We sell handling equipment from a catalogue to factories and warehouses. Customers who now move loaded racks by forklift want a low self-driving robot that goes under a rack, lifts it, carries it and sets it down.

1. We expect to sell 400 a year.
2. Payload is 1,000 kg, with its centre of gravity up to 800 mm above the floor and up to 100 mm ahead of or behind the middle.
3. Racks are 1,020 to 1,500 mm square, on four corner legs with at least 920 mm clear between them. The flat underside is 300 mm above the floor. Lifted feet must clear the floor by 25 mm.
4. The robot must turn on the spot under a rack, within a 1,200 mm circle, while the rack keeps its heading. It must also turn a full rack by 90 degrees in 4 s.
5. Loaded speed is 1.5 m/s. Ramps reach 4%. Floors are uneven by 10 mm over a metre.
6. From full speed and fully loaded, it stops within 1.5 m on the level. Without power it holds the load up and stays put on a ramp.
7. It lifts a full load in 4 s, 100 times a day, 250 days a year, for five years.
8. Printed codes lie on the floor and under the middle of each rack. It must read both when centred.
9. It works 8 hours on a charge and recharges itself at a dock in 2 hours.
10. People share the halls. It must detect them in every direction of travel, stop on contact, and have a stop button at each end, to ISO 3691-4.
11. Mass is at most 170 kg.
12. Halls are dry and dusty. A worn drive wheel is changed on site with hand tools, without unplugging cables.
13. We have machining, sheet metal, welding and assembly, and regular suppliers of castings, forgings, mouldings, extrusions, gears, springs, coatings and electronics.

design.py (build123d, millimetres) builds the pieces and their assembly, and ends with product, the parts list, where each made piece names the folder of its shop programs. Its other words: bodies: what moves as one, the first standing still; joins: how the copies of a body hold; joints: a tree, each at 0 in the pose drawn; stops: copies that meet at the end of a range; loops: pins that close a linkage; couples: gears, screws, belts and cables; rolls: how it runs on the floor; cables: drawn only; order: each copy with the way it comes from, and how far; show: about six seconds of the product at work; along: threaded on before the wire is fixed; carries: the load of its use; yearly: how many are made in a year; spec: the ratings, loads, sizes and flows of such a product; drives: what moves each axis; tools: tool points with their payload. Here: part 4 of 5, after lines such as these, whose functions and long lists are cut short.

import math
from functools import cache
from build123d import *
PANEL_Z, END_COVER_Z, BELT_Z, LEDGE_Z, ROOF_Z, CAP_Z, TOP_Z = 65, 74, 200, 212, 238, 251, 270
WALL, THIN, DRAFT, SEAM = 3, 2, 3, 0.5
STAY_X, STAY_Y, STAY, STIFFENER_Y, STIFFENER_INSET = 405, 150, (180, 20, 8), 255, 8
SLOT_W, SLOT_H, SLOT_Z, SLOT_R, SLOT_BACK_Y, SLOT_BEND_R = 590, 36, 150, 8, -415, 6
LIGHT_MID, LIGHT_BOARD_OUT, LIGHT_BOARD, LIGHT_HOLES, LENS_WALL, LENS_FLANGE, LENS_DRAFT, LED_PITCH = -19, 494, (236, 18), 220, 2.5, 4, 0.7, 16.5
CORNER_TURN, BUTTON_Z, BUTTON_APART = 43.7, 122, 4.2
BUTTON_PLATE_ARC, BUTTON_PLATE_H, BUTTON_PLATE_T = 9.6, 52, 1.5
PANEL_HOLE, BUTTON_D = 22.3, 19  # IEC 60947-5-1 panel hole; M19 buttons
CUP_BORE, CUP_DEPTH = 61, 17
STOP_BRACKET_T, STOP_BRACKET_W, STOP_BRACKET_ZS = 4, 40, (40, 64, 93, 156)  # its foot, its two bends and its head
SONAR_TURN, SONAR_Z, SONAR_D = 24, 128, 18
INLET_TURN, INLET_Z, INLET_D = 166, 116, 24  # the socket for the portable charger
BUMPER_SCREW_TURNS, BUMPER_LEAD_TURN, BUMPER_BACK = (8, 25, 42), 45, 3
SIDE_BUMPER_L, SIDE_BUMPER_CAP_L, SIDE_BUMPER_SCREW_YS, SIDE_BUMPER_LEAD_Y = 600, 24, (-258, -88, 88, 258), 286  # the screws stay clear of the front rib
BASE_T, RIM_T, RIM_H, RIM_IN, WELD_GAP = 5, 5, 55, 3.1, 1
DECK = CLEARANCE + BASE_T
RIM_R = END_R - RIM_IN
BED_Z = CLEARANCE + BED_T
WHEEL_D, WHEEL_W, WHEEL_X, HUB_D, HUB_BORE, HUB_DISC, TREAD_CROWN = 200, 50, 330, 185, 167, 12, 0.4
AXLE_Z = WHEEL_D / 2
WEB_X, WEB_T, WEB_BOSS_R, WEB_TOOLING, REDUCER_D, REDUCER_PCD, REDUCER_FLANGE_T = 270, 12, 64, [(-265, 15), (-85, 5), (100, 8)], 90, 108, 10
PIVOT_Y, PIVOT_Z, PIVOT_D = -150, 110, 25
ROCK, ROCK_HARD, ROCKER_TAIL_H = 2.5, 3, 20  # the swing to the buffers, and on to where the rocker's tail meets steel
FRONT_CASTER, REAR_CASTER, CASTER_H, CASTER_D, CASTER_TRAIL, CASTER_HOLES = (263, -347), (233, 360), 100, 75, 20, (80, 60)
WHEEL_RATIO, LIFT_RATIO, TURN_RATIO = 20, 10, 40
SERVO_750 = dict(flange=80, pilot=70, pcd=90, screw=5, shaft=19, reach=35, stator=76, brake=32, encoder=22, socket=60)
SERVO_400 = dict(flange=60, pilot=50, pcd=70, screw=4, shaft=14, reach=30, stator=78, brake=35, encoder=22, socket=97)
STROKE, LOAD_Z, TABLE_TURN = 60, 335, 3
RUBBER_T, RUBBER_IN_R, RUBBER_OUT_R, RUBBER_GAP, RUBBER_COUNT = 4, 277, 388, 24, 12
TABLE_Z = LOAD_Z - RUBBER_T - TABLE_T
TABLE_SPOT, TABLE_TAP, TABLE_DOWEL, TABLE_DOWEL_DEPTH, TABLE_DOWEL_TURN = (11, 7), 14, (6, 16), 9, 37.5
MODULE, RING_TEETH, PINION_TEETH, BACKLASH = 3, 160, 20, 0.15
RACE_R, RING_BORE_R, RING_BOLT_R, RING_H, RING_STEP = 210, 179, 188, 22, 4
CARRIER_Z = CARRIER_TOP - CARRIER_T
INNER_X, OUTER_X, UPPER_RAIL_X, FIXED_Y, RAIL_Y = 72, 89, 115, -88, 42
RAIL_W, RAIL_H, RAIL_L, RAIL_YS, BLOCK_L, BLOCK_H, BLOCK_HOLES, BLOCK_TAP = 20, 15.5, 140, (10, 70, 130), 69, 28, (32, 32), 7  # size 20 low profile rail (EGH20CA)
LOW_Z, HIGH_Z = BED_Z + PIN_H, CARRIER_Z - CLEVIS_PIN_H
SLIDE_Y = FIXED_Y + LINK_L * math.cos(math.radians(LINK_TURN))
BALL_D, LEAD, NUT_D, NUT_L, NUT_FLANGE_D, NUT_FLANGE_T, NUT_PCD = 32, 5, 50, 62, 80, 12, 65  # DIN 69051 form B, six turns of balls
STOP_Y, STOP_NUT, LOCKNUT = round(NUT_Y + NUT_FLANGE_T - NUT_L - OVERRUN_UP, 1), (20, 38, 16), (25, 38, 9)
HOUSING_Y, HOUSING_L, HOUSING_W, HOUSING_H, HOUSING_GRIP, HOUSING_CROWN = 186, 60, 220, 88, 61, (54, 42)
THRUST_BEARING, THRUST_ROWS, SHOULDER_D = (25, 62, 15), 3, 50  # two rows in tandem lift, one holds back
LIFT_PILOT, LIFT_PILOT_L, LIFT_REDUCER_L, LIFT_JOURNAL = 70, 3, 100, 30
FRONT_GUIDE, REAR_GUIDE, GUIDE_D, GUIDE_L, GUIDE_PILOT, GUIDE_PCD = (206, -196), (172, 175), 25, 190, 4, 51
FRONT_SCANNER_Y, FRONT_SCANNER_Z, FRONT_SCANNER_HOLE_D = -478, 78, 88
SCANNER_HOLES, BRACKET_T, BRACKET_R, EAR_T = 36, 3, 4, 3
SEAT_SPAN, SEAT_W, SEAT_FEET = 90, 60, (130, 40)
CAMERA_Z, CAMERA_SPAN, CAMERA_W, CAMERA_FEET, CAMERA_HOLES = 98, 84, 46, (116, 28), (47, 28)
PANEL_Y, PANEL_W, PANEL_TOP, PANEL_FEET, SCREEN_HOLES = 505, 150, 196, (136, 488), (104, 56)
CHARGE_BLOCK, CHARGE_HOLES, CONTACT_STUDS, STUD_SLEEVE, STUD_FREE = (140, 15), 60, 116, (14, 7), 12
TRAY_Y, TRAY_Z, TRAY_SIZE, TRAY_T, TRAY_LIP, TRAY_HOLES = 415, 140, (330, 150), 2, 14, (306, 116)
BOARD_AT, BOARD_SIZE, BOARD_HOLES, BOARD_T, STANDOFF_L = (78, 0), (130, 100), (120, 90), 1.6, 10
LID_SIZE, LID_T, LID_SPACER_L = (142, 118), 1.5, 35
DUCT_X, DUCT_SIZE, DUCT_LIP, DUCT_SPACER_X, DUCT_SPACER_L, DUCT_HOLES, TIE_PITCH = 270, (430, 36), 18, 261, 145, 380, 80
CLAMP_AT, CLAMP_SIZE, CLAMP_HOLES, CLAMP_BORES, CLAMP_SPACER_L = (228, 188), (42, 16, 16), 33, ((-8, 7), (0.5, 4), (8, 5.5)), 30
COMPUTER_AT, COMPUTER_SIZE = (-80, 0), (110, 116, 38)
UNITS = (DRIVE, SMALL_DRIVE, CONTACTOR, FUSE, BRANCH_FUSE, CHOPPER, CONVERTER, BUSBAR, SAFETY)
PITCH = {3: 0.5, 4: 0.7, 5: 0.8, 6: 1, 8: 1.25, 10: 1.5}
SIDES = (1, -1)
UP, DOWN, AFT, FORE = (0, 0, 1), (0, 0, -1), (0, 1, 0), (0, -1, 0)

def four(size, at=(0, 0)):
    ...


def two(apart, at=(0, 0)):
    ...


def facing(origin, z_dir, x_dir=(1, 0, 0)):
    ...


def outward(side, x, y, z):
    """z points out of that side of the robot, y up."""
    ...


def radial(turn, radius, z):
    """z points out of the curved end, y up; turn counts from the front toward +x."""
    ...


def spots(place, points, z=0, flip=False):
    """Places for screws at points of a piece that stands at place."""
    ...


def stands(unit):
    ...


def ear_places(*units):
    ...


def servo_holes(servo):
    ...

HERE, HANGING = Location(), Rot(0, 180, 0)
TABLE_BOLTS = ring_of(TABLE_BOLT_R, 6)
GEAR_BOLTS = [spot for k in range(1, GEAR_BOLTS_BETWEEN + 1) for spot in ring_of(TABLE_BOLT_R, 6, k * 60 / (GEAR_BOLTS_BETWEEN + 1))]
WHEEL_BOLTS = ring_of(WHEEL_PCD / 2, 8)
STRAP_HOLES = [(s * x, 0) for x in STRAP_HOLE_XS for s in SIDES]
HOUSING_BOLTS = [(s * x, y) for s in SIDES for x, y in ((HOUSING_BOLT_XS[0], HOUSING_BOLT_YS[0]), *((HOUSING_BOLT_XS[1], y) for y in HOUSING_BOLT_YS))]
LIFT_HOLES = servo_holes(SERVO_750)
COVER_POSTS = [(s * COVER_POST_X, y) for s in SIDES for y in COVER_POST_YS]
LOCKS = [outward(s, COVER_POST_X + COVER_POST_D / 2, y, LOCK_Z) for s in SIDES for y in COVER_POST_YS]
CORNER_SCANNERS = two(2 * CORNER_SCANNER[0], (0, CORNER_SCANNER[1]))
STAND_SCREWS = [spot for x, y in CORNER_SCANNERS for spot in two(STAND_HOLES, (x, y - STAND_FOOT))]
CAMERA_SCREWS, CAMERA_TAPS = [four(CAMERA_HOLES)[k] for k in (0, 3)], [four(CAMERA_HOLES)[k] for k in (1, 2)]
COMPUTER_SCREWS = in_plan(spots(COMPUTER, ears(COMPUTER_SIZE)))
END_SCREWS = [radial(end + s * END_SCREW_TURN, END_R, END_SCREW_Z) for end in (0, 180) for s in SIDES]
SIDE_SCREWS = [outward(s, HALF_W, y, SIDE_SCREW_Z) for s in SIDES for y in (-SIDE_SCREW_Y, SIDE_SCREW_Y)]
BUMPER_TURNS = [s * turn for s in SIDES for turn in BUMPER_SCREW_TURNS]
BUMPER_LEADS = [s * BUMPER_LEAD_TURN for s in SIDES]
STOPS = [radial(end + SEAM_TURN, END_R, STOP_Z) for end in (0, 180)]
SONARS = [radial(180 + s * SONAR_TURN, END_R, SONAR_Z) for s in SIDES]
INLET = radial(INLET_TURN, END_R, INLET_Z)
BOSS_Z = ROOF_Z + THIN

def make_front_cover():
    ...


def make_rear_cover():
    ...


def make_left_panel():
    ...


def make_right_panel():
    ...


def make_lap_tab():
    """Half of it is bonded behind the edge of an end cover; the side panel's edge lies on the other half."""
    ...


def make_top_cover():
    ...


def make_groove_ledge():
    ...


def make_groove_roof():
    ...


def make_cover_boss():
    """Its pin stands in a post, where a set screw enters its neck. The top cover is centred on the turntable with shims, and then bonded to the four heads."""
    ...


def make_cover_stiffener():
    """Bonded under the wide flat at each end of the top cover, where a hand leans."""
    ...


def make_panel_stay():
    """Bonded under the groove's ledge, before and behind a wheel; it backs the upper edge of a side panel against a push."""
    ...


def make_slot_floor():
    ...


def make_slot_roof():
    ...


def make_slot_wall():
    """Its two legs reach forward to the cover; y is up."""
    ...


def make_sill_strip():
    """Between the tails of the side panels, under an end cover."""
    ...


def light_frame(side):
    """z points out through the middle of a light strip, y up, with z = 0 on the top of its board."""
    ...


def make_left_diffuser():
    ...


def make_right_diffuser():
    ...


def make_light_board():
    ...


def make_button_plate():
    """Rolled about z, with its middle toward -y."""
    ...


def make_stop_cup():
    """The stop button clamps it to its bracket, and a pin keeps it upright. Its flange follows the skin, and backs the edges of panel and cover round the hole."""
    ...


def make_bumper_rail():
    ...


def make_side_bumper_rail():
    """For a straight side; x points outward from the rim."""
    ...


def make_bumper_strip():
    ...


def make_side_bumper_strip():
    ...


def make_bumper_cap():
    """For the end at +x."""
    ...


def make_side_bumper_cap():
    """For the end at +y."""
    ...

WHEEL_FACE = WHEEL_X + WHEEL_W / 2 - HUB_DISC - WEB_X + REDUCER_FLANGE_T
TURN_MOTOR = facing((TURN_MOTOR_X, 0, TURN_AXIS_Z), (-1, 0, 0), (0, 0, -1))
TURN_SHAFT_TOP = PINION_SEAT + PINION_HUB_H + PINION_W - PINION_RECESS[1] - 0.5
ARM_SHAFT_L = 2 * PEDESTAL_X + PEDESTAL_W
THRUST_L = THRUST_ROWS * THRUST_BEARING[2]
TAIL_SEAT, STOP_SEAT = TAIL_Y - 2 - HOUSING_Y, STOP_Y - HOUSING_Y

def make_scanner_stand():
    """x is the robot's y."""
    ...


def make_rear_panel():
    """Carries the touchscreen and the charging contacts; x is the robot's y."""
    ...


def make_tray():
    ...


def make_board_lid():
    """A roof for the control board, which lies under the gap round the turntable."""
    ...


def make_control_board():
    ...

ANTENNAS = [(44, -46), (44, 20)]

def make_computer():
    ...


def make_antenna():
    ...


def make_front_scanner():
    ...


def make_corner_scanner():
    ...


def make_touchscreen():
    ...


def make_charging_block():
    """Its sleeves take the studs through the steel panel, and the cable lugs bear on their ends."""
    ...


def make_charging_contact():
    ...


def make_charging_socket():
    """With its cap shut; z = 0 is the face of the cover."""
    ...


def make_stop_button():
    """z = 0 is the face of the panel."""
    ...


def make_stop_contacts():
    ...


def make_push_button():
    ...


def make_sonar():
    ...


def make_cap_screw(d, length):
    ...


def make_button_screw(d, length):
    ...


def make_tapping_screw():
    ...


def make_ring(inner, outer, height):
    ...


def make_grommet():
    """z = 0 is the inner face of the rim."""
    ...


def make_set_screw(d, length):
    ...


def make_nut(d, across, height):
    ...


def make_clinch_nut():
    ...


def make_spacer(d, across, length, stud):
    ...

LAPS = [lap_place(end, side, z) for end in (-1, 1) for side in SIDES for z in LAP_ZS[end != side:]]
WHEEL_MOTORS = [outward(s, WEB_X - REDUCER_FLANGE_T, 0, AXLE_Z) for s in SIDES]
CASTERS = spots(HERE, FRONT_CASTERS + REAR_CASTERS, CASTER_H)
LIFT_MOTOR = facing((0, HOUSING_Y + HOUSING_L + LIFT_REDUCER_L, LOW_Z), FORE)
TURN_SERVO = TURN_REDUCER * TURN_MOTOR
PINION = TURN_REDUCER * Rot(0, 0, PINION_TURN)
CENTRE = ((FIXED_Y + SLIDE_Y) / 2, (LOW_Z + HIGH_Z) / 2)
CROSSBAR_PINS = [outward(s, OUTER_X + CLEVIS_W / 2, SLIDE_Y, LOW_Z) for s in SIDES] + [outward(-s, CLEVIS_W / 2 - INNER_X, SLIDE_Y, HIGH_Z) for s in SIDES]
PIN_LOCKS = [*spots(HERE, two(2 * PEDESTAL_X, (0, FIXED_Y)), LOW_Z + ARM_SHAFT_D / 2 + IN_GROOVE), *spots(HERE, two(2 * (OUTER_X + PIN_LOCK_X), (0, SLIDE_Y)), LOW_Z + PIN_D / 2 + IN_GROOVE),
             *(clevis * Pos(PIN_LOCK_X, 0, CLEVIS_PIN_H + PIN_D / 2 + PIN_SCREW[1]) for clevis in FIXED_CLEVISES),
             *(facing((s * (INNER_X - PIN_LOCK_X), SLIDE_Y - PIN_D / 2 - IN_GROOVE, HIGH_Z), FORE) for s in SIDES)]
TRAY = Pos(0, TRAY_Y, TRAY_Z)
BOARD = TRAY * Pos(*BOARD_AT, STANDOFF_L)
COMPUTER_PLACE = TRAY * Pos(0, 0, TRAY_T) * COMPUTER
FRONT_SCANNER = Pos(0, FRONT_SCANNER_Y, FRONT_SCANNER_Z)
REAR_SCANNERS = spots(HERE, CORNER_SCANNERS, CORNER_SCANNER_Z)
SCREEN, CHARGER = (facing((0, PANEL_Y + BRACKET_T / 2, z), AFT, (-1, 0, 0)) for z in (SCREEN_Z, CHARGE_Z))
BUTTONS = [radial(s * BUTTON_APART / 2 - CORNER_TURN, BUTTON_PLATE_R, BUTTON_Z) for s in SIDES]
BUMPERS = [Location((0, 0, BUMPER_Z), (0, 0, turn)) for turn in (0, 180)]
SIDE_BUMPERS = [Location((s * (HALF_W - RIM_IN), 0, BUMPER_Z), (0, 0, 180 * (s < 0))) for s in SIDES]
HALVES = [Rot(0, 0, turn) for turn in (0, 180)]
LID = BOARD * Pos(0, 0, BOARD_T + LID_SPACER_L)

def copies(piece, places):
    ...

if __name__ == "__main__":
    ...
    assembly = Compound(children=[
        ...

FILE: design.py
        FRONT_SCANNER * make_front_scanner(),  # Front scanner-1
        *copies(make_scanner_stand(), [Location((x, y, DECK), (0, 0, 90)) for x, y in CORNER_SCANNERS]),  # Scanner stand
        *copies(make_corner_scanner(), REAR_SCANNERS),  # Corner scanner
        *copies(make_cap_screw(5, 10), [spot for scanner in [FRONT_SCANNER, *REAR_SCANNERS] for spot in spots(scanner, two(SCANNER_HOLES), -BRACKET_T, True)]),  # Scanner screw
        Location((0, PANEL_Y, DECK), (0, 0, 90)) * make_rear_panel(),  # Rear panel-1
        SCREEN * make_touchscreen(),  # Touchscreen-1
        CHARGER * make_charging_block(),  # Charging block-1
        *copies(make_charging_contact(), [CHARGER * half * Pos(CONTACT_STUDS / 2, 0, CHARGE_BLOCK[1]) for half in HALVES]),  # Charging contact
        *copies(make_cap_screw(4, 10), spots(SCREEN, four(SCREEN_HOLES), -BRACKET_T, True) + spots(CHARGER, two(CHARGE_HOLES), -BRACKET_T, True)),  # Panel screw
        *copies(make_cap_screw(5, 8), spots(HERE, four(CAMERA_FEET), BED_Z + BRACKET_T) + spots(HERE, four(SEAT_FEET, (0, FRONT_SCANNER_Y)) + STAND_SCREWS + two(PANEL_FEET[0], (0, PANEL_FEET[1])), DECK + BRACKET_T)),  # Bracket screw
        *copies(make_spacer(5, 10, TRAY_Z - DECK, BASE_T), spots(HERE, four(TRAY_HOLES, (0, TRAY_Y)), DECK)),  # Spacer
        TRAY * make_tray(),  # Tray-1
        *copies(make_ring(3, 4.2, STANDOFF_L), spots(TRAY, four(BOARD_HOLES, BOARD_AT))),  # Standoff
        *copies(make_clinch_nut(), spots(TRAY, COMPUTER_SCREWS, flip=True)),  # Clinch nut
        COMPUTER_PLACE * make_computer(),  # Computer-1
        *copies(make_antenna(), spots(COMPUTER_PLACE, ANTENNAS, COMPUTER_SIZE[2])),  # Antenna
        *copies(make_cap_screw(5, 8), spots(TRAY, COMPUTER_SCREWS, TRAY_T + EAR_T) + spots(TRAY, four(TRAY_HOLES), TRAY_T)),  # Tray screw
        BOARD * make_control_board(),  # Control board-1
        *copies(make_spacer(3, 5.5, LID_SPACER_L, 6), spots(BOARD, four(BOARD_HOLES), BOARD_T)),  # Lid spacer
        LID * make_board_lid(),  # Board lid-1
        *copies(make_button_screw(3, 6), spots(LID, four(BOARD_HOLES), LID_T)),  # Board screw
        *copies(make_bumper_rail(), BUMPERS),  # Bumper rail
        *copies(make_button_screw(4, 8), [bumper * radial(turn, RIM_R + BUMPER_BACK, 0) for bumper in BUMPERS for turn in BUMPER_TURNS] + [side * outward(1, BUMPER_BACK, y, 0) for side in SIDE_BUMPERS for y in SIDE_BUMPER_SCREW_YS]),  # Bumper screw
        *copies(make_grommet(), [bumper * radial(turn, RIM_R - RIM_T, 0) for turn in BUMPER_LEADS for bumper in BUMPERS] + [side * outward(1, -RIM_T, SIDE_BUMPER_LEAD_Y, 0) for side in SIDE_BUMPERS]),  # Grommet
        *copies(make_bumper_strip(), BUMPERS),  # Bumper strip
        *copies(make_bumper_cap(), [bumper * hand for bumper in BUMPERS for hand in (HERE, HANGING)]),  # Bumper cap
        *copies(make_side_bumper_rail(), SIDE_BUMPERS),  # Side bumper rail
        *copies(make_side_bumper_strip(), SIDE_BUMPERS),  # Side bumper strip
        *copies(make_side_bumper_cap(), [side * hand for side in SIDE_BUMPERS for hand in (HERE, Rot(180, 0, 0))]),  # Side bumper cap
        *copies(make_sill_strip(), [Pos(0, 0, PANEL_Z) * half for half in HALVES]),  # Sill strip
        HERE * make_front_cover(),  # Front cover-1
        Pos(0, 0, SLOT_Z - SLOT_H / 2 - WALL) * make_slot_floor(),  # Slot floor-1
        facing((0, SLOT_BACK_Y, SLOT_Z), FORE) * make_slot_wall(),  # Slot wall-1
        Pos(0, 0, SLOT_Z + SLOT_H / 2) * make_slot_roof(),  # Slot roof-1
        light_frame(1) * make_left_diffuser(),  # Left diffuser-1
        light_frame(-1) * make_right_diffuser(),  # Right diffuser-1
        *copies(make_light_board(), [light_frame(s) * Pos(0, 0, -BOARD_T) for s in SIDES]),  # Light board
        *copies(make_tapping_screw(), [spot for s in SIDES for spot in spots(light_frame(s), two(LIGHT_HOLES), -BOARD_T, True)]),  # Light screw
        HERE * make_rear_cover(),  # Rear cover-1
        *copies(make_sonar(), SONARS),  # Ultrasonic sensor
        *copies(make_nut(SONAR_D, 22, 4), [sonar * Pos(0, 0, -WALL - 4.15) for sonar in SONARS]),  # Sensor nut
        INLET * make_charging_socket(),  # Charging socket-1
        INLET * Pos(0, 0, -WALL - 4.3) * make_nut(INLET_D, 30, 4),  # Socket nut-1
        *copies(make_lap_tab(), LAPS),  # Lap tab
        HERE * make_left_panel(),  # Left panel-1
        HERE * make_right_panel(),  # Right panel-1
        *copies(make_button_screw(5, 8), END_SCREWS + SIDE_SCREWS),  # Cover screw
        *copies(make_stop_cup(), STOPS),  # Stop cup
        *copies(make_stop_button(), [stop * Pos(0, 0, -CUP_DEPTH) for stop in STOPS]),  # Stop button
        *copies(make_stop_contacts(), [stop * Pos(0, 0, -CUP_DEPTH - THIN - STOP_BRACKET_T) for stop in STOPS]),  # Stop contacts
        Location((0, 0, BUTTON_Z), (0, 0, -CORNER_TURN)) * make_button_plate(),  # Button plate-1
        *copies(make_push_button(), BUTTONS),  # Push button
        *copies(make_nut(BUTTON_D, 22, 3), [button * Pos(0, 0, -BUTTON_PLATE_T - 3.2) for button in BUTTONS]),  # Button nut
        HERE * make_groove_ledge(),  # Groove ledge-1
        *copies(make_panel_stay(), [outward(s, STAY_X - STAY[2], y, LEDGE_Z - THIN - STAY[1] / 2) for s in SIDES for y in (-STAY_Y, STAY_Y)]),  # Panel stay
        HERE * make_groove_roof(),  # Groove roof-1
        HERE * make_top_cover(),  # Top cover-1
        *copies(make_cover_stiffener(), [Pos(0, 0, TOP_Z - THIN - WALL) * half for half in HALVES]),  # Cover stiffener
        *copies(make_cover_boss(), spots(HERE, COVER_POSTS, BOSS_Z)),  # Cover boss
        *copies(make_set_screw(4, 5), LOCKS),  # Post screw
    ])


# ---------------------------------------------------------------- the product


def n(piece, *numbers):
    return [f"{piece}-{k}" for k in numbers]


def run(piece, first, last):
    return n(piece, *range(first, last + 1))


def nth(piece, k, each):
    """The k-th set of copies, when they come so many to a set."""
    return run(piece, (k - 1) * each + 1, k * each)


def same(k, *pieces):
    return [f"{piece}-{k}" for piece in pieces]


def made(material, finish, *names):
    return {name: {"folder": name.lower().replace(" ", "_"), "material": material, "finish": finish} for name in names}


def standard(size, *names, **look):
    return {name: {"bought": size, **look} for name in names}


def bought(sold_as, parts):
    """parts: for each piece of the unit its grams, material and finish, then its threads."""
    return {name: {"bought": sold_as, "grams": grams, "material": material, "finish": finish, "threads": [t for some in threads for t in some]}
            for name, (grams, material, finish, *threads) in parts.items()}


def point(place, z=0):
    return [round(v, 3) for v in (place * Pos(0, 0, z)).position]


def way(place, local=UP):
    return [round(v, 4) for v in (place * Pos(local)).position - place.position]


def tapped(d, depth, places, pitch=None, male=False):
    return [{"male": male, "d": d, "pitch": pitch or PITCH[d], "from": point(place), "to": point(place, -depth)} for place in places]


def motor_threads(servo, face):
    return tapped(servo["screw"], 9.5, spots(face * Rot(180, 0, 0), servo_holes(servo)))


def servo_parts(name, *grams):
    looks = (("stator", "aluminium", "black paint"), ("rotor", "steel", "steel"), ("brake", "steel", "black paint"), ("encoder", "aluminium", "dark grey paint"))
    return {f"{name} {part}": (weight, material, finish) for (part, material, finish), weight in zip(looks, grams)}


def spacer(name, grams, d, length, stud):
    return bought(f"hexagon spacer M{d} x {length}, male-female", {name: (grams, "aluminium", "aluminium", tapped(d, stud, [HERE], male=True), tapped(d, 12, [Pos(0, 0, length)]))})


def put(names, side=UP, travel=300, **more):
    return {"put": [names] if isinstance(names, str) else names, "from": list(side), "travel": travel, **more}


def each(names, side=UP, travel=300):
    """One step for each copy."""
    return [put(name, side, travel) for name in names]


def drive_in(piece, places, first=1, travel=30):
    """One step for each copy, down the z of its place."""
    return [put(f"{piece}-{first + k}", way(place), travel) for k, place in enumerate(places)]


def group(name, first, *steps):
    return {"group": name, "steps": [{"put": [first] if isinstance(first, str) else first}, *steps]}


def joined(how, piece, others):
    return [[piece, other, how] for other in others]


def paired(how, firsts, seconds):
    return [[a, b, how] for a, b in zip(firsts, seconds)]


WHITE, BLACK, GRAPHITE = "#e8e2d3 plastic", "#1b1917 plastic", "#4b4743 paint"
CHASSIS_PAINT, STEEL, ALLOY = "#e8e2d3 paint", "structural steel S355", "aluminium 6061-T6"
HANDS = ((1, 1, "left"), (2, -1, "right"))
SERVO, WHEEL_REDUCER = ("Servo stator", "Servo rotor", "Servo brake", "Servo encoder"), ("Wheel reducer", "Wheel reducer input", "Wheel reducer output")
CASTER, CORNERS = ("Caster plate", "Caster fork", "Caster wheels"), ("front left", "front right", "rear left", "rear right")
X_AXIS = [1, 0, 0]

pieces = {
    **made(STEEL, CHASSIS_PAINT, "Base plate", "Lift bed", "Spine rib", "Front rib", "Rear rib", "Pivot lug", "Battery hook", "Stop bracket"),
    **made("mild steel S235", CHASSIS_PAINT, "Lip bar", "Rim", "Caster bridge", "Cover post"),
    **made(STEEL, "black paint", "Rocker web", "Caster pad", "Pivot tube"),
    **made(STEEL, "blackened steel", "Link", "Lift arm", "Torque tube", "Arm boss"),

    **made(ALLOY, "#1f1d1b paint", "Carrier"),
    **made("acrylic", "clear", "Eye window"),
    **made("alloy steel 42CrMo4", "steel", "Pivot pin", "Clevis pin", "Centre pin", "Crossbar pin", "Arm shaft"),
    **made("mild steel S235", "zinc steel", "Keeper plate", "Rib strap"),
    **made("steel C45", "blackened steel", "Crossbar", "Bearing cap"),
    **made("case-hardening steel 16MnCr5", "steel", "Pinion"),
    **made("hardened shaft steel", "chrome", "Guide post"),
    **made("aluminium 7075-T6", "aluminium", "Fixed clevis", "Upper crossbar", "Arm pedestal"),
    **made("alloy steel 42CrMo4", "blackened steel", "Screw housing"),  # quenched and tempered
    **made(ALLOY, "aluminium", "Wheel hub", "Tail bracket", "Guide foot", "Guide sleeve", "Cover boss"),
    **made("TPU", "#b5481f rubber", "Tyre"),
    **made("steel DC01", "#2e2b27 paint", "Skirt", "Skirt lug", "Skirt rib"),
    **made(ALLOY, GRAPHITE, "Turntable"),
    **made(ALLOY, "#77604c paint", "Inner cover"),
    **made("aluminium 5052-H32", "#1f1d1b paint", "Eye collar"),
    **made("rubber NBR", "#6a5a51 rubber", "Rubber pad"),
    **made("aluminium 5052-H32", "aluminium", "Scanner seat", "Scanner stand", "Camera bracket", "Tray", "Board lid", "Cable duct", "Pinion guard"),
    **made(STEEL, "zinc steel", "Rear panel"),
    **made("aluminium 6063-T6", "aluminium", "Bumper rail", "Side bumper rail"),
    **made("ABS", WHITE, "Top cover", "Left panel", "Right panel", "Cover stiffener", "Sill strip", "Stop cup"),
    **made("ABS", BLACK, "Front cover", "Rear cover", "Groove ledge", "Groove roof", "Slot floor", "Slot wall", "Slot roof", "Panel stay", "Lap tab"),
    **made("PC", "#d9d8d6 plastic", "Left diffuser", "Right diffuser"),
    **made("aluminium 5052-H32", "#c4bfb2 paint", "Button plate"),
    **made("FR4", "green", "Control board"),
    **made("FR4", "white", "Light board"),
    **bought("brushless servo motor 48 V 750 W 3000 rpm 2.4 Nm, flange 80, 130 long, with 4 Nm power-off brake and safety encoder", servo_parts("Servo", 1700, 600, 600, 150)),
    **bought("brushless servo motor 48 V 400 W 3000 rpm 1.27 Nm, flange 60, with 1.5 Nm power-off brake and encoder", servo_parts("Turn servo", 900, 300, 350, 100)),
    **bought("planetary wheel reducer 20:1, size 90, with taper roller bearings and lip seal", {
        "Wheel reducer": (1600, "steel", "blackened steel", motor_threads(SERVO_750, HERE)), "Wheel reducer input": (150, "steel", "steel"),
        "Wheel reducer output": (1050, "steel", "steel", tapped(6, 12, spots(HERE, WHEEL_BOLTS, WHEEL_FACE)))}),
    **bought("planetary gearbox 10:1, size 80, 100 long, keyed hollow output 20, 40 Nm rated, 80 Nm peak", {
        "Lift reducer": (1400, "aluminium", "aluminium", motor_threads(SERVO_750, HERE), tapped(6, 12, spots(HERE, LIFT_HOLES, LIFT_REDUCER_L))),
        "Lift reducer input": (150, "steel", "steel"), "Lift reducer output": (650, "steel", "steel")}),
    **bought("right-angle planetary and hypoid gearbox 40:1, size 75, keyed shaft, 60 Nm rated, 100 Nm peak", {
        "Turn reducer": (2000, "aluminium", "aluminium", motor_threads(SERVO_400, TURN_MOTOR)), "Turn reducer input": (250, "steel", "steel"),
        "Turn reducer output": (850, "steel", "steel", tapped(6, 16, [Pos(0, 0, TURN_SHAFT_TOP)]))}),
    **bought("twin-wheel swivel castor 75 mm, 400 kg, with ball bearings", {
        "Caster plate": (400, "steel", "zinc steel"), "Caster fork": (450, "steel", "zinc steel"), "Caster wheels": (500, "polyurethane", "#b5481f rubber")}),
    **bought("ball linear guide size 20 x 140, rail with sealed runner block", {
        "Rail": (300, "steel", "steel"), "Rail block": (280, "steel", "steel", tapped(5, BLOCK_TAP, spots(HERE, four(BLOCK_HOLES), BLOCK_H)))}),
    **bought("ball screw 32 x 5 with six-turn flanged nut, 31 kN dynamic, wipers, machined ends", {
        "Ball screw": (950, "steel", "steel", tapped(25, 11, [Pos(0, 0, THRUST_L + 11)], 1.5, True), tapped(20, STOP_SEAT - TAIL_SEAT, [Pos(0, 0, STOP_SEAT)], 1, True)), "Ball nut": (790, "steel", "steel")}),
    **bought("angular contact thrust ball bearing 25TAC62, 25 x 62 x 15, sealed, matched set of three", {"Thrust inner ring": (90, "steel", "steel"), "Thrust outer ring": (150, "steel", "steel")}),
    **standard("BEARING 6002", "Tail inner ring", "Tail outer ring"),
    **bought("deep groove ball bearing 6007-2RS, 35 x 62 x 14", {"Pinion inner ring": (60, "steel", "steel"), "Pinion outer ring": (95, "steel", "steel")}),
    **bought("bearing locknut KMK 5, M25 x 1.5, with locking screw", {"Locknut": (35, "steel", "steel", tapped(25, LOCKNUT[2], [Pos(0, 0, LOCKNUT[2])], 1.5))}),
    **bought("precision locknut M20 x 1, 38 x 16, with three locking screws", {"Stop nut": (95, "steel", "steel", tapped(20, STOP_NUT[2], [Pos(0, 0, STOP_NUT[2])], 1))}),
    **bought("self-aligning linear ball bearing 25 x 40 x 58, 0.5 degrees, sealed", {"Guide bush": (135, "steel", "steel")}),
    **bought("four-point ball slewing bearing, raceway 420, outer gear module 3 x 160, hardened, sealed", {
        "Slewing race": (6200, "steel", "blackened steel"), "Slewing gear": (6800, "steel", "blackened steel", tapped(6, TABLE_TAP, spots(HERE, TABLE_BOLTS, RING_H)))}),
    **bought("flanged plain bush 25 x 28 x 21.5, steel-backed PTFE", {"Pivot bush": (25, "bronze", "bronze")}),
    **bought("plain bush 20 x 23 x 15, steel-backed PTFE", {"Link bush": (11, "bronze", "bronze")}),
    **bought("plain bush 22 x 25 x 15, steel-backed PTFE", {"Arm bush": (12, "bronze", "bronze")}),
    **bought("plain bush 30 x 34 x 15, steel-backed PTFE", {"Centre bush": (22, "bronze", "bronze")}),
    **bought("thrust washer 32 x 54 x 1.5, steel-backed PTFE", {"Thrust washer": (17, "bronze", "bronze")}),
    **bought("E-clip DIN 6799 size 15", {"Clip": (3, "spring steel", "blackened steel")}),
    **bought("circlip DIN 472 40 x 1.75", {"Circlip": (5, "spring steel", "blackened steel")}),
    **bought("washer 6.4 x 30 x 2.5", {"Pinion washer": (13, "steel", "zinc steel")}),
    **bought("solid polyurethane buffer 30 x 25, 92 Shore A, 5 kN, with M6 stud cut to 5", {"Buffer": (32, "polyurethane", "#b5481f rubber", tapped(6, BASE_T, [HERE], male=True))}),
    **spacer("Spacer", 24, 5, TRAY_Z - DECK, BASE_T),
    **spacer("Duct spacer", 33, 5, DUCT_SPACER_L, BASE_T),
    **spacer("Clamp spacer", 4, 4, CLAMP_SPACER_L, 8),
    **spacer("Lid spacer", 3, 3, LID_SPACER_L, 6),
    **bought("split cable clamp with strain relief for three leads, 4 to 7 mm", {"Cable clamp": (10, "PA6", "black plastic")}),
    **bought("lithium battery pack 50.4 V 39 Ah with manager, protection, thermistors, an input for the on-off button, and waking on a charger", {"Battery": (13000, "aluminium", "#27466e paint")}),
    **bought("servo drive 20-80 V, 25 A rated, 60 A peak, CANopen Safety, 24 V logic supply, safe stop 1, safe torque off, safe brake control, encoder output",
             {"Servo drive": (330, "aluminium", "black paint")}),
    **bought("servo drive 20-80 V, 12 A rated, 36 A peak, CANopen Safety, 24 V logic supply, safe stop 1, safe torque off, safe brake control", {"Turn servo drive": (200, "aluminium", "black paint")}),
    **bought("brake chopper, on at 61 V, with resistor of 1 ohm, 100 W, 3.7 kW for 2 s, and thermal contact", {"Brake chopper": (400, "aluminium", "aluminium")}),
    **bought("DC contactor 80 V 150 A, coil 24 V", {"Contactor": (190, "PA6", "black plastic")}),
    **bought("DC contactor 80 V 150 A, coil 24 V, with a precharge resistor of 47 ohm across its studs", {"Precharge contactor": (210, "PA6", "black plastic")}),
    **bought("fuse holder with slow main fuse 80 V 63 A", {"Main fuse": (70, "PA6", "black plastic")}),
    **bought("fuse box 80 V with two feed studs and branch fuses of 40, 30 and 10 A", {"Branch fuse": (120, "PA6", "black plastic")}),
    **bought("DC-DC converter 36-72 V to 24 V 150 W", {"Converter 24 V": (170, "aluminium", "aluminium")}),
    **bought("DC-DC converter 36-72 V to 12 V 100 W", {"Converter 12 V": (150, "aluminium", "aluminium")}),
    **bought("two-pole distribution block 125 A with five outlets, each fused at 30 A", {"Distribution block": (200, "PA6", "grey plastic")}),
    **bought("safety controller 24 V 5 W, two-channel, CANopen Safety, with timed outputs and a monitor of speed, direction and ramp for two encoders", {"Safety controller": (360, "PC", "#e6b800 plastic")}),
    **bought("fanless navigation computer 12 V 25 W with Ethernet switch, radio and two antennas", {"Computer": (700, "aluminium", "black paint"), "Antenna": (8, "ABS", "black plastic")}),
    **bought("safety laser scanner 24 V 4 W, 275 degrees", {"Front scanner": (650, "PC", "black plastic", tapped(5, 9, spots(HERE, two(SCANNER_HOLES), flip=True)))}),
    **bought("compact safety laser scanner 24 V 4 W, 270 degrees", {"Corner scanner": (400, "PC", "black plastic", tapped(5, 9, spots(HERE, two(SCANNER_HOLES), flip=True)))}),
    **bought("code-reading camera 12 V 3 W with ring light", {"Code camera": (120, "aluminium", "black paint", tapped(3, 6, spots(HERE, CAMERA_TAPS, flip=True)))}),
    **bought("touchscreen 4.3 inch 12 V 3 W", {"Touchscreen": (180, "glass", "black plastic", tapped(4, 8, spots(HERE, four(SCREEN_HOLES), flip=True)))}),
    **bought("charging contact block 60 V 40 A, two-pole, with sleeved M6 studs", {
        "Charging block": (70, "PA6", "black plastic", tapped(4, 8, spots(HERE, two(CHARGE_HOLES), flip=True))), "Charging contact": (37, "copper", "copper")}),
    **bought("inductive proximity switch M12 x 1, range 4 mm, 24 V 0.2 W", {"Proximity switch": (25, "brass", "nickel", tapped(12, 39, [Pos(0, 0, -1)], 1, True))}),
    **bought("ultrasonic sensor 24 V 0.5 W, M18 x 1", {"Ultrasonic sensor": (15, "ABS", "black plastic", tapped(SONAR_D, 14, [HERE], 1, True))}),
    **bought("panel nut M18 x 1", {"Sensor nut": (2, "PA6", "black plastic", tapped(SONAR_D, 4, [Pos(0, 0, 4)], 1))}),
    **bought("touch-proof charging socket 60 V 30 A, two-pole, keyed, with cap, M24 x 1.5", {"Charging socket": (30, "PA6", "black plastic", tapped(INLET_D, 14, [HERE], 1.5, True))}),
    **bought("panel nut M24 x 1.5", {"Socket nut": (3, "PA6", "black plastic", tapped(INLET_D, 4, [Pos(0, 0, 4)], 1.5))}),
    **bought("rubber cable grommet, bore 3.2, for a hole of 5.5", {"Grommet": (1, "rubber", "black rubber")}),
    **bought("emergency stop button 40 mm, twist release, with short contact block 2 NC 24 V 3 A", {
        "Stop button": (25, "PA6", "#d81e28 plastic", tapped(22, 14, [HERE], 1, True)), "Stop contacts": (25, "PA6", "black plastic", tapped(22, 13, [HERE], 1))}),
    **bought("stainless push button 19 mm, two contacts 24 V 2 A", {"Push button": (25, "stainless steel", "stainless steel", tapped(BUTTON_D, 16, [HERE], 1, True))}),
    **bought("panel nut M19 x 1", {"Button nut": (4, "brass", "nickel", tapped(BUTTON_D, 3, [Pos(0, 0, 3)], 1))}),
    **bought("pressure-sensitive safety edge 24 V, 18 x 14, cut to length, with end caps and a lead at each end", {"Bumper strip": (130, "rubber EPDM", "#23201d rubber"), "Bumper cap": (6, "rubber EPDM", "#23201d rubber")}),
    **bought("pressure-sensitive safety edge 24 V, 18 x 14, 600 long, with end caps, one lead and end resistor", {
        "Side bumper strip": (90, "rubber EPDM", "#23201d rubber"), "Side bumper cap": (6, "rubber EPDM", "#23201d rubber")}),
    **standard("ISO4762 M3x14", "Camera screw"),
    **standard("ISO4762 M4x10", "Panel screw"),
    **standard("ISO4762 M4x16", "Turn servo screw"),
    **standard("ISO4762 M4x20", "Clamp screw"),
    **standard("ISO4762 M5x8", "Unit screw", "Battery screw", "Bracket screw", "Tray screw"),
    **standard("ISO4762 M5x10", "Scanner screw"),
    **standard("ISO4762 M5x12", "Skirt screw"),
    **standard("ISO4762 M5x16", "Servo screw", "Rail screw", "Guide foot screw"),
    **standard("ISO4762 M5x20", "Guide bush screw"),
    **standard("ISO4762 M5x35", "Upper slide screw"),
    **standard("ISO4762 M5x45", "Slide screw"),
    **standard("ISO4762 M5x50", "Carrier bolt"),
    **standard("ISO4762 M6x12", "Keeper screw"),
    **standard("ISO4762 M6x16", "Cap screw", "Pinion screw"),
    **standard("ISO4762 M6x20", "Wheel reducer screw", "Wheel bolt", "Tail screw", "Turn reducer screw", "Table bolt"),
    **standard("ISO4762 M6x25", "Gear bolt"),
    **standard("ISO4762 M6x40", "Lift reducer screw"),
    **standard("ISO4762 M8x16", "Strap bolt"),
    **standard("ISO4762 M8x20", "Pedestal bolt"),
    **standard("ISO4762 M8x30", "Ball nut screw"),
    **standard("ISO4762 M8x40", "Race bolt"),
    **standard("ISO4762 M8x70", "Housing bolt"),
    **standard("ISO4026 M4x5", "Post screw"),
    **standard("ISO4026 M5x8", "Pin screw"),
    **standard("ISO7380 M3x6", "Board screw"),
    **standard("ISO7380 M4x8", "Bumper screw"),
    **standard("ISO7380 M4x30", "Pinion guard screw"),
    **standard("ISO7380 M5x8", "Cover screw", finish="stainless steel"),
    **standard("ISO7380 M5x8", "Duct screw"),
    **standard("ISO7380 M6x8", "Home target"),
    **standard("ISO7380 M8x16", "Caster bolt"),
    **standard("ISO10642 M4x12", "Inner cover screw", finish="stainless steel"),
    **standard("TAPPING 2.9x9.5", "Light screw"),
    **standard("ISO2338 6x16", "Table dowel"),
    **standard("ISO2338 10x20", "Dowel"),
    **standard("ISO4035 M12x1", "Switch nut"),
    **standard("CLINCH M5", "Clinch nut"),
    **standard("STANDOFF M3x10", "Standoff"),
}

bodies = {
    "frame": ["Base plate-1"],
    "carrier": [*same(1, "Carrier", "Skirt", "Slewing race", "Turn reducer", "Turn servo stator", "Turn servo brake", "Turn servo encoder", "Eye window", "Pinion outer ring"),
                "Proximity switch-3", "Switch nut-3", "Cable clamp-2", *n("Clamp spacer", 1, 2), *n("Clamp screw", 3, 4), *run("Guide sleeve", 1, 4),
                *n("Rail", 3, 4), *run("Rail screw", 7, 12), *n("Fixed clevis", 1, 2), *run("Carrier bolt", 1, 8), *n("Dowel", 3, 4, 7, 8), *n("Clevis pin", 1, 2), *n("Clip", 1, 2), *n("Pin screw", 5, 6),
                *run("Guide bush", 1, 4), *run("Circlip", 1, 4), *run("Guide bush screw", 1, 16), *run("Skirt lug", 1, 4), *run("Skirt screw", 1, 8), *run("Turn reducer screw", 1, 4),
                *run("Turn servo screw", 1, 4), *run("Race bolt", 1, 12), *run("Skirt rib", 1, 4), *n("Pinion guard", 1, 2), *run("Pinion guard screw", 1, 4)],
    "turntable": [*same(1, "Turntable", "Slewing gear", "Inner cover", "Eye collar", "Home target"), *run("Table bolt", 1, 6), *run("Gear bolt", 1, len(GEAR_BOLTS)), *n("Table dowel", 1, 2),
                  *run("Rubber pad", 1, RUBBER_COUNT), *run("Inner cover screw", 1, 6)],
    "pinion": same(1, "Pinion", "Pinion washer", "Pinion screw", "Pinion inner ring", "Turn reducer output"),
    "turn rotor": same(1, "Turn servo rotor", "Turn reducer input"),
    "crossbar": [*same(1, "Crossbar", "Ball nut"), *run("Ball nut screw", 1, 6), *n("Rail block", 1, 2), *run("Slide screw", 1, 8), *n("Crossbar pin", 1, 2), *n("Pin screw", 3, 4)],
    "upper slide": ["Upper crossbar-1", *n("Rail block", 3, 4), *run("Upper slide screw", 1, 8), *n("Crossbar pin", 3, 4), *n("Pin screw", 7, 8)],
    "lift screw": [*same(1, "Ball screw", "Locknut", "Stop nut", "Tail inner ring", "Lift reducer output"), *run("Thrust inner ring", 1, THRUST_ROWS)],
    "lift arms": ["Torque tube-1", *(copy for k in (1, 2) for copy in same(k, "Lift arm", "Arm bush", "Link bush", "Arm boss", "Centre pin", "Thrust washer"))],
    "lift rotor": ["Servo rotor-3", "Lift reducer input-1"],
}
joints = [
    # the lift's range is the controller's; the stop nut and the bearing cap's nose lie just beyond it
    {"name": "lift", "type": "slide", "on": "frame", "moves": "carrier", "at": [0, 0, CARRIER_Z], "axis": UP, "range": [-STROKE, 0]},
    {"name": "turntable", "type": "hinge", "on": "carrier", "moves": "turntable", "at": [0, 0, TABLE_Z], "axis": UP},
    {"name": "pinion", "type": "hinge", "on": "carrier", "moves": "pinion", "at": point(PINION), "axis": UP},
    {"name": "turn rotor", "type": "hinge", "on": "carrier", "moves": "turn rotor", "at": point(TURN_SERVO), "axis": X_AXIS},
    {"name": "crossbar", "type": "slide", "on": "frame", "moves": "crossbar", "at": [0, SLIDE_Y, LOW_Z], "axis": AFT},
    {"name": "upper slide", "type": "slide", "on": "carrier", "moves": "upper slide", "at": [0, SLIDE_Y, HIGH_Z], "axis": AFT},
    {"name": "lift screw", "type": "hinge", "on": "frame", "moves": "lift screw", "at": [0, HOUSING_Y, LOW_Z], "axis": AFT},
    {"name": "lift rotor", "type": "hinge", "on": "frame", "moves": "lift rotor", "at": point(LIFT_MOTOR), "axis": AFT},
    {"name": "lift arms", "type": "hinge", "on": "frame", "moves": "lift arms", "at": [0, FIXED_Y, LOW_Z], "axis": X_AXIS},
]
couples = [
    {"follows": "pinion", "drive": "turntable", "ratio": -RING_TEETH / PINION_TEETH, "between": ["Pinion-1", "Slewing gear-1"]},
    {"follows": "turn rotor", "drive": "pinion", "ratio": TURN_RATIO, "between": ["Turn reducer input-1", "Turn reducer output-1"], "unit": True},
    {"follows": "lift screw", "drive": "crossbar", "ratio": -360 / LEAD, "between": ["Ball screw-1", "Ball nut-1"], "unit": True},
    {"follows": "lift rotor", "drive": "lift screw", "ratio": LIFT_RATIO, "between": ["Lift reducer input-1", "Lift reducer output-1"], "unit": True},
]
stops, loops = [], []
for k, s, hand in HANDS:
    rocker, wheel, rotor, outer = (f"{hand} {part}" for part in ("rocker", "wheel", "wheel rotor", "outer link"))
    bodies[rocker] = [*same(k, "Rocker web", "Caster pad", "Pivot tube", "Wheel reducer", "Servo stator", "Servo brake", "Servo encoder", "Caster plate"),
                      *nth("Pivot bush", k, 2), *nth("Wheel reducer screw", k, 8), *nth("Servo screw", k, 4), *nth("Caster bolt", k, 4)]
    bodies[wheel] = [*same(k, "Wheel hub", "Tyre", "Wheel reducer output"), *nth("Wheel bolt", k, 8)]
    bodies[rotor] = same(k, "Servo rotor", "Wheel reducer input")
    bodies[outer] = [*same(k, "Link", "Centre bush"), *nth("Link bush", k + 1, 2)]
    joints += [
        {"name": rocker, "type": "hinge", "on": "frame", "moves": rocker, "at": [s * WEB_X, PIVOT_Y, PIVOT_Z], "axis": X_AXIS, "range": [-ROCK, ROCK], "holds_by": "load"},  # the floor under its two wheels sets it
        {"name": wheel, "type": "hinge", "on": rocker, "moves": wheel, "at": [s * WHEEL_X, 0, AXLE_Z], "axis": X_AXIS},
        {"name": rotor, "type": "hinge", "on": rocker, "moves": rotor, "at": point(WHEEL_MOTORS[k - 1]), "axis": X_AXIS},
        {"name": outer, "type": "hinge", "on": "crossbar", "moves": outer, "at": [s * OUTER_X, SLIDE_Y, LOW_Z], "axis": X_AXIS},
    ]
    couples += [{"follows": rotor, "drive": wheel, "ratio": WHEEL_RATIO, "between": same(k, "Wheel reducer input", "Wheel reducer output"), "unit": True}]
    stops += [{"joint": rocker, "at": end * ROCK, "between": [f"Rocker web-{k}", buffer]} for end, buffer in zip(SIDES, nth("Buffer", k, 2))]
    loops += [
        {"between": ["lift arms", "upper slide"], "at": [s * INNER_X, SLIDE_Y, HIGH_Z], "axis": X_AXIS},
        {"between": [outer, "carrier"], "at": [s * OUTER_X, FIXED_Y, HIGH_Z], "axis": X_AXIS},
        {"between": ["lift arms", outer], "at": [s * (INNER_X + OUTER_X) / 2, *CENTRE], "axis": X_AXIS},
    ]
for k, (corner, place) in enumerate(zip(CORNERS, CASTERS), 1):
    swivel, roller = f"{corner} swivel", f"{corner} caster"
    bodies[swivel], bodies[roller] = n("Caster fork", k), n("Caster wheels", k)
    joints += [
        {"name": swivel, "type": "hinge", "on": f"{HANDS[k - 1][2]} rocker" if k < 3 else "frame", "moves": swivel, "at": point(place), "axis": UP},
        {"name": roller, "type": "hinge", "on": swivel, "moves": roller, "at": point(place * Pos(0, CASTER_TRAIL, CASTER_D / 2 - CASTER_H)), "axis": X_AXIS},
    ]

# Every screw into metal is set with medium threadlocker, and the tyres are moulded onto a bonding primer; neither is listed
joins = [
    *joined("weld", "Base plate-1", [*same(1, "Lift bed", "Front rib", "Rear rib", "Lip bar", "Rim"), *run("Pivot lug", 1, 4), *run("Cover post", 1, 4), *n("Spine rib", 1, 2), *n("Caster bridge", 1, 2)]),
    *joined("weld", "Lift bed-1", ["Front rib-1", *n("Spine rib", 1, 2)]),
    *joined("weld", "Front rib-1", [*run("Pivot lug", 1, 4), *n("Spine rib", 1, 2), *n("Battery hook", 1, 2), "Rim-1"]),
    *joined("weld", "Rear rib-1", n("Spine rib", 1, 2) + n("Caster bridge", 1, 2)),
    *joined("weld", "Rim-1", n("Stop bracket", 1, 2)),
    *paired("weld", n("Rocker web", 1, 2, 1, 2), n("Caster pad", 1, 2) + n("Pivot tube", 1, 2)),
    *joined("weld", "Skirt-1", run("Skirt lug", 1, 4) + run("Skirt rib", 1, 4)),
    *paired("weld", n("Lift arm", 1, 2, 1, 2), n("Torque tube", 1, 1) + n("Arm boss", 1, 2)),
    *paired("overmould", n("Tyre", 1, 2), n("Wheel hub", 1, 2)),
    *paired("press", run("Pivot bush", 1, 4), n("Pivot tube", 1, 1, 2, 2)),
    *paired("press", n("Arm bush", 1, 2) + run("Link bush", 1, 6) + n("Centre bush", 1, 2), n("Lift arm", 1, 2, 1, 2) + n("Link", 1, 1, 2, 2, 1, 2)),
    *joined("press", "Lift bed-1", n("Dowel", 1, 2, 5, 6)),
    *joined("press", "Carrier-1", n("Dowel", 3, 4, 7)),
    ["Slewing race-1", "Dowel-8", "press"],
    *paired("press", run("Guide post", 1, 4), run("Guide foot", 1, 4)),
    *paired("snap", run("Circlip", 1, 4), run("Guide sleeve", 1, 4)),
    *joined("press", "Slewing gear-1", n("Table dowel", 1, 2)),
    ["Pinion inner ring-1", "Pinion-1", "press"],
    ["Tail inner ring-1", "Ball screw-1", "press"],
    *paired("press", n("Centre pin", 1, 2), n("Arm boss", 1, 2)),
    *joined("press", "Charging block-1", n("Charging contact", 1, 2)),
    *joined("press", "Tray-1", run("Standoff", 1, 4) + run("Clinch nut", 1, 4)),
    *joined("press", "Rim-1", run("Grommet", 1, 6)),
    *paired("snap", n("Clip", 1, 2), n("Clevis pin", 1, 2)),
    *joined("glue", "Turntable-1", run("Rubber pad", 1, RUBBER_COUNT)),
    *paired("glue", n("Bumper strip", 1, 2), n("Bumper rail", 1, 2)),
    *paired("glue", n("Side bumper strip", 1, 2), n("Side bumper rail", 1, 2)),
    *joined("glue", "Rim-1", n("Sill strip", 1, 2)),
    *joined("glue", "Front cover-1", same(1, "Slot floor", "Slot roof", "Left diffuser", "Right diffuser")),
    *joined("glue", "Slot wall-1", same(1, "Slot floor", "Slot roof")),
    *joined("glue", "Front cover-1", nth("Lap tab", 1, 3)),
    *joined("glue", "Rear cover-1", nth("Lap tab", 2, 3)),
    ["Right panel-1", "Button plate-1", "glue"],
    *joined("glue", "Groove ledge-1", ["Groove roof-1", *run("Panel stay", 1, 4)]),
    ["Eye collar-1", "Inner cover-1", "glue"],
    ["Eye window-1", "Carrier-1", "glue"],
    *joined("glue", "Top cover-1", run("Cover boss", 1, 4) + n("Cover stiffener", 1, 2)),
]


def rocker_steps(k, s, hand):
    out, inward = (s, 0, 0), (-s, 0, 0)
    return [
        group(f"{hand} wheel", f"Wheel hub-{k}", {"put": [f"Tyre-{k}"], "in_place": "poured"}),
        group(f"{hand} rocker", f"Rocker web-{k}", put(f"Pivot tube-{k}", out, 60), put(f"Caster pad-{k}", DOWN, 60), put(f"Pivot bush-{2 * k - 1}", out, 30), put(f"Pivot bush-{2 * k}", inward, 30),
              put(same(k, *WHEEL_REDUCER), inward, 110), put(nth("Wheel reducer screw", k, 8), inward, 30), put(same(k, *SERVO), inward, 60), put(nth("Servo screw", k, 4), inward, 30),
              put(f"@{hand} wheel", out, 70), put(nth("Wheel bolt", k, 8), out, 30), put(same(k, *CASTER), DOWN, 60),
              *({"put": nth("Caster bolt", k, 4)[first::2], "path": [[0, 0, -16.3], [side * 40, 0, 0]]} for first, side in ((0, -1), (1, 1)))),
        {"put": [f"@{hand} rocker"], "path": [[0, -12, 0], [0, 0, 300]]}, put(f"Pivot pin-{k}", out, 180), put(f"Keeper plate-{k}", UP, 40), put(nth("Keeper screw", k, 2), out, 20),
    ]


def rail_steps(first, side):
    """Two rails with their blocks, on the bed or under the carrier; a block is pushed aft, off the middle screw."""
    steps = []
    for k in (first, first + 1):
        screws = nth("Rail screw", k, 3)
        steps += [put(same(k, "Rail", "Rail block"), side, 100), put(screws[:2], side, 30, aside={f"Rail block-{k}": [0, 0.75 * BLOCK_L, 0]}), put(screws[2], side, 30)]
    return steps


def scissor_steps(k, s, hand):
    """On the bench: an outer link, onto the welded pair of arms."""
    out = (s, 0, 0)
    return [
        group(f"{hand} outer link", f"Link-{k}", put([*nth("Link bush", k + 1, 2), f"Centre bush-{k}"], X_AXIS, 20)),
        put(same(k, "Arm bush", "Link bush"), out, 20), put(f"Thrust washer-{k}", out, 20), put(f"@{hand} outer link", out, 20), put(f"Centre pin-{k}", out, 70),
    ]


def guide_steps(k):
    """The first foot is slid in under the lift's end switch."""
    onto = {"put": ["@guide 1"], "path": [[0, 0, 2 * GUIDE_PILOT], [16, 0, 0], [0, 0, 300]]} if k == 1 else put(f"@guide {k}")
    return [group(f"guide {k}", f"Guide foot-{k}", put(f"Guide post-{k}", UP, 60)), onto, put(nth("Guide foot screw", k, 4), UP, 60),
            group(f"sleeve {k}", f"Guide sleeve-{k}", put(f"Guide bush-{k}", DOWN, 70), put(f"Circlip-{k}", DOWN, 20)), put(f"@sleeve {k}")]


def stop_steps(k):
    return [put(f"Stop cup-{k}", way(STOPS[k - 1]), 30), put(f"Stop button-{k}", way(STOPS[k - 1]), 40), put(f"Stop contacts-{k}", way(STOPS[k - 1], DOWN), 20)]


def light_steps(k, s, hand):
    inward = way(light_frame(s), DOWN)
    return [group(f"{hand} light", f"{hand.title()} diffuser-1", put(f"Light board-{k}", inward, 20), put(nth("Light screw", k, 2), inward, 20))]


# Service: the top cover lifts off once its four set screws are backed out, and each other cover has two screws. The boards lie behind the end covers.
# The battery comes out with the lift up or down and without power: front cover, front scanner, three plugs and two screws off, 12 forward,
# then up and over the rim, under the skirt. For a wheel, the robot is put on stands and one side panel comes off; the brake-release button lets each
# of the eight bolts be turned up over the rim, and the wheel slides 43 outward and drops through the base plate.
# The turntable comes off with its slewing ring, once the inner cover and the race's bolts are out.
# The screws of the guide sleeves are tightened last, from above, once the lift has been run down and up.
order = [
    {"put": ["Base plate-1"]}, put("Lift bed-1"), put("Front rib-1"), put(n("Caster bridge", 1, 2)), put("Rear rib-1"), put(n("Spine rib", 1, 2)), put(run("Pivot lug", 1, 4)),
    put(n("Battery hook", 1, 2)), put(run("Cover post", 1, 4)), put("Rim-1"), put(n("Stop bracket", 1, 2)), put("Lip bar-1", DOWN, 30), put(run("Buffer", 1, 4)),
    *(put(same(k, *CASTER), DOWN, 100) for k in (3, 4)), put(run("Caster bolt", 9, 16), DOWN, 80),
    *rail_steps(1, UP), put(n("Dowel", 1, 2), UP, 30), put(n("Arm pedestal", 1, 2), UP, 100), put(run("Pedestal bolt", 1, 6), UP, 30),
    group("cameras", "Camera bracket-1", put("Code camera-1", UP, 20), put("Code camera-2", DOWN, 100), put(n("Camera screw", 1, 2), UP, 20)),
    put("@cameras"), put(run("Bracket screw", 1, 4)),
    group("gearbox", "Screw housing-1", put(same(1, "Lift reducer", "Lift reducer input", "Lift reducer output"), AFT, 20), put(run("Lift reducer screw", 1, 4), FORE, 80)),
    # the ball nut's screws stay finger-tight until the crossbar is bolted to its blocks and has been run along them
    group("screw drive", ["Ball screw-1", "Ball nut-1"], put("Crossbar-1", FORE, 110), put(run("Ball nut screw", 1, 6), AFT, 200), put("Bearing cap-1", AFT, 120),
          *(put(same(k + 1, "Thrust inner ring", "Thrust outer ring"), AFT, 100) for k in range(THRUST_ROWS)),
          put("Locknut-1", AFT, 60), put("@gearbox", AFT, 100), put(run("Cap screw", 1, 4), FORE, 20),
          put(same(3, *SERVO), AFT, 60), put(nth("Servo screw", 3, 4), AFT, 30), put("Stop nut-1", FORE, 40), put(same(1, "Tail inner ring", "Tail outer ring"), FORE, 20), put("Tail bracket-1", FORE, 20)),
    put(n("Dowel", 5, 6), UP, 30), put("@screw drive"), put(run("Housing bolt", 1, len(HOUSING_BOLTS)), UP, 120), put(n("Tail screw", 1, 2), UP, 30), put(run("Slide screw", 1, 8), UP, 60),
    group("scissors", "Torque tube-1", *(put(f"Lift arm-{k}", (s, 0, 0), 30) for k, s, _ in HANDS), *(put(f"Arm boss-{k}", (s, 0, 0), 50) for k, s, _ in HANDS),
          *(step for hand in HANDS for step in scissor_steps(*hand))),
    put("@scissors"), put("Arm shaft-1", X_AXIS, ARM_SHAFT_L + 20), *drive_in("Crossbar pin", CROSSBAR_PINS[:2], travel=60), *drive_in("Pin screw", PIN_LOCKS[:4]),
    *(step for hand in HANDS for step in rocker_steps(*hand)),
    group("rear panel", "Rear panel-1", put("Touchscreen-1", AFT, 20), put(["Charging block-1", *n("Charging contact", 1, 2)], AFT, 20), put(run("Panel screw", 1, 6), FORE, 20)),
    put("@rear panel"), put(n("Bracket screw", 13, 14)),
    put([*run("Servo drive", 1, 3), *n("Contactor", 1, 2), *same(1, "Turn servo drive", "Precharge contactor", "Main fuse", "Branch fuse", "Brake chopper", "Converter 24 V", "Converter 12 V",
                                                                 "Distribution block", "Safety controller")]),
    put(run("Unit screw", 1, len(ear_places(*UNITS)))), put(n("Proximity switch", 1, 2), X_AXIS, 50), put(n("Switch nut", 1, 2), X_AXIS, 40),
    put("Rib strap-1", UP, 60), put(run("Strap bolt", 1, len(STRAP_HOLES)), AFT, 30),

    *(step for k in range(1, 5) for step in guide_steps(k)),
    {"put": ["Battery-1"], "path": [[0, -12, 0], [0, 0, 300]]}, put(n("Battery screw", 1, 2), UP, 20),
    group("front scanner", "Scanner seat-1", put("Front scanner-1", UP, 20), put(n("Scanner screw", 1, 2), DOWN, 50)),
    *(group(f"{hand} scanner", f"Scanner stand-{k}", put(f"Corner scanner-{k}", UP, 20), put(nth("Scanner screw", k + 1, 2), DOWN, 30)) for k, _, hand in HANDS),
    *each(["@front scanner", "@left scanner", "@right scanner"]), put(run("Bracket screw", 5, 12)),
    put(run("Spacer", 1, 4)), put(run("Duct spacer", 1, 4)), put(n("Cable duct", 1, 2)), put(run("Duct screw", 1, 4), UP, 20), put("Cable clamp-1"), put(n("Clamp screw", 1, 2), UP, 30),
    group("tray", "Tray-1", put(run("Standoff", 1, 4), DOWN, 20), put(run("Clinch nut", 1, 4), DOWN, 20), put(["Computer-1", *n("Antenna", 1, 2)], UP, 30), put(run("Tray screw", 1, 4), UP, 20),
          put("Control board-1", UP, 20), put(run("Lid spacer", 1, 4), UP, 20), put("Board lid-1", UP, 20), put(run("Board screw", 1, 4), UP, 20)),
    put("@tray"), put(run("Tray screw", 5, 8), UP, 20),
    group("pinion", "Pinion-1", put(same(1, "Pinion inner ring", "Pinion outer ring"), DOWN, 30)),
    group("carrier", "Carrier-1", *rail_steps(3, DOWN), put("Upper crossbar-1", DOWN, 60), put(run("Upper slide screw", 1, 8), DOWN, 40),
          put(n("Dowel", 3, 4), DOWN, 30), put(n("Fixed clevis", 1, 2), DOWN, 60), put(run("Carrier bolt", 1, 8), DOWN, 60),
          put(same(1, "Turn reducer", "Turn reducer input", "Turn reducer output"), DOWN, 50), put(run("Turn reducer screw", 1, 4), DOWN, 30),
          put(same(1, "Turn servo stator", "Turn servo rotor", "Turn servo brake", "Turn servo encoder"), X_AXIS, 40), put(run("Turn servo screw", 1, 4), X_AXIS, 20),
          *each(["@pinion", "Pinion washer-1", "Pinion screw-1"], UP, 50), put("Proximity switch-3", DOWN, 50), put("Switch nut-3", UP, 30), put("Dowel-7", UP, 30),
          *each(n("Pinion guard", 1, 2), UP, 40), put(run("Pinion guard screw", 1, 4), UP, 40), put("Eye window-1", UP, 20),
          put(n("Clamp spacer", 1, 2), DOWN, 20), put("Cable clamp-2", DOWN, 20), put(n("Clamp screw", 3, 4), DOWN, 30)),
    put("@carrier"), *(put(f"Clevis pin-{k}", (s, 0, 0), 50) for k, s, _ in HANDS), put(n("Clip", 1, 2), FORE, 600), *drive_in("Crossbar pin", CROSSBAR_PINS[2:], 3, 45),
    *drive_in("Pin screw", PIN_LOCKS[4:], 5, 20),
    put(run("Guide bush screw", 1, 16), UP, 30),
    *stop_steps(1), *stop_steps(2),
    *(step for k, bumper in enumerate(BUMPERS, 1) for step in (
        put(f"Bumper rail-{k}", way(bumper, FORE), 40), *drive_in("Bumper screw", [bumper * radial(turn, 0, 0) for turn in BUMPER_TURNS], (k - 1) * len(BUMPER_TURNS) + 1),
        put(f"Grommet-{k}", way(bumper * radial(BUMPER_LEADS[0], 0, 0), DOWN), 15), put(f"Grommet-{k + 2}", way(bumper * radial(BUMPER_LEADS[1], 0, 0), DOWN), 15),
        put([f"Bumper strip-{k}", *nth("Bumper cap", k, 2)], way(bumper, FORE), 40), put(f"Sill strip-{k}", way(bumper, FORE), 40))),
    *(step for k, side in enumerate(SIDE_BUMPERS, 1) for step in (
        put(f"Side bumper rail-{k}", way(side, (1, 0, 0)), 40),
        *drive_in("Bumper screw", [side * outward(1, 0, y, 0) for y in SIDE_BUMPER_SCREW_YS], 2 * len(BUMPER_TURNS) + (k - 1) * len(SIDE_BUMPER_SCREW_YS) + 1),
        put(f"Grommet-{k + 4}", way(side, (-1, 0, 0)), 15), put([f"Side bumper strip-{k}", *nth("Side bumper cap", k, 2)], way(side, (1, 0, 0)), 40))),
    *(step for hand in HANDS for step in light_steps(*hand)),
    group("front cover", "Front cover-1", *each(same(1, "Slot floor", "Slot wall", "Slot roof"), AFT, 150), *(put(f"@{hand} light", way(light_frame(s), DOWN), 60) for _, s, hand in HANDS),
          *drive_in("Lap tab", [lap * HANGING for lap in LAPS[:3]], travel=10)),
    group("rear cover", "Rear cover-1", *drive_in("Ultrasonic sensor", SONARS), *drive_in("Sensor nut", [sonar * HANGING for sonar in SONARS]),
          put("Charging socket-1", way(INLET), 40), put("Socket nut-1", way(INLET, DOWN), 30), *drive_in("Lap tab", [lap * HANGING for lap in LAPS[3:]], 4, 10)),
    group("buttons", "Button plate-1", *drive_in("Push button", BUTTONS), *drive_in("Button nut", [button * HANGING for button in BUTTONS])),
    group("right panel", "Right panel-1", put("@buttons", way(radial(-CORNER_TURN, 0, 0), DOWN), 30)),
    put("@front cover"), put("@rear cover", AFT, 100), put("Left panel-1", X_AXIS, 200), put("@right panel", (-1, 0, 0), 200), *drive_in("Cover screw", END_SCREWS + SIDE_SCREWS),
    group("groove", "Groove ledge-1", put(run("Panel stay", 1, 4), DOWN, 30), put("Groove roof-1", UP, 40)), put("@groove"),
    group("top cover", "Top cover-1", put(n("Cover stiffener", 1, 2), DOWN, 30), put(run("Cover boss", 1, 4), DOWN, 30)), put("@top cover"), *drive_in("Post screw", LOCKS, travel=80),
    group("skirt", "Skirt-1", put(run("Skirt lug", 1, 4), UP, 60), put(run("Skirt rib", 1, 4), UP, 20)), put("@skirt"), put(run("Skirt screw", 1, 8), UP, 20),
    group("slewing ring", same(1, "Slewing gear", "Slewing race"), put(n("Table dowel", 1, 2), UP, 20), put("Dowel-8", DOWN, 20)),
    group("turntable", "Turntable-1", put(run("Rubber pad", 1, RUBBER_COUNT), UP, 20), put("Home target-1", DOWN, 20),
          put("@slewing ring", DOWN, 40), put(run("Table bolt", 1, 6), UP, 30), put(run("Gear bolt", 1, len(GEAR_BOLTS)), DOWN, 30)),
    put("@turntable", UP, 100), put(run("Race bolt", 1, 12), UP, 60),
    group("inner cover", "Inner cover-1", put("Eye collar-1", DOWN, 20)), put("@inner cover", UP, 50), put(run("Inner cover screw", 1, 6), UP, 20),
]


def mouths(unit, sockets, copy=1):
    """The sockets on top of a bought unit, by their numbers."""
    return dict(enumerate(spots(stands(unit)[copy - 1], [socket[:2] for socket in sockets], unit[0][2] + 6), 1))


def back(place, depth):
    """The mouth at the back of a switch or sensor."""
    return place * HANGING * Pos(0, 0, depth)


def lead(kind, start, end, *route, body="frame"):
    """A cable between two mouths, with a bend at each corner of its route; from a body's name on, it is tied to that body."""
    d, finish = kind
    corners = [start.position, *(Vector(c) for c in route if not isinstance(c, str)), end.position]
    if route:
        corners[1] = corners[0] + Vector(way(start)) * (corners[1] - corners[0]).dot(Vector(way(start)))
        corners[-2] = corners[-1] + Vector(way(end)) * (corners[-2] - corners[-1]).dot(Vector(way(end)))
    at = lambda spot, heading: [body, [round(v, 2) for v in spot], [round(v, 4) for v in heading]]
    through, k = [at(corners[0], way(start))], 0
    for corner in route:
        if isinstance(corner, str):
            body = corner
            continue
        k += 1
        come, go = (corners[k] - corners[k - 1]).normalized(), (corners[k + 1] - corners[k]).normalized()
        tangent = BEND_RATIO * d * math.tan(math.radians(come.get_angle(go) / 2))
        through += [at(corners[k] - come * tangent, come), at(corners[k] + go * tangent, go)]
    return {"d": d, "finish": finish, "through": through + [at(corners[-1], way(end, DOWN))]}
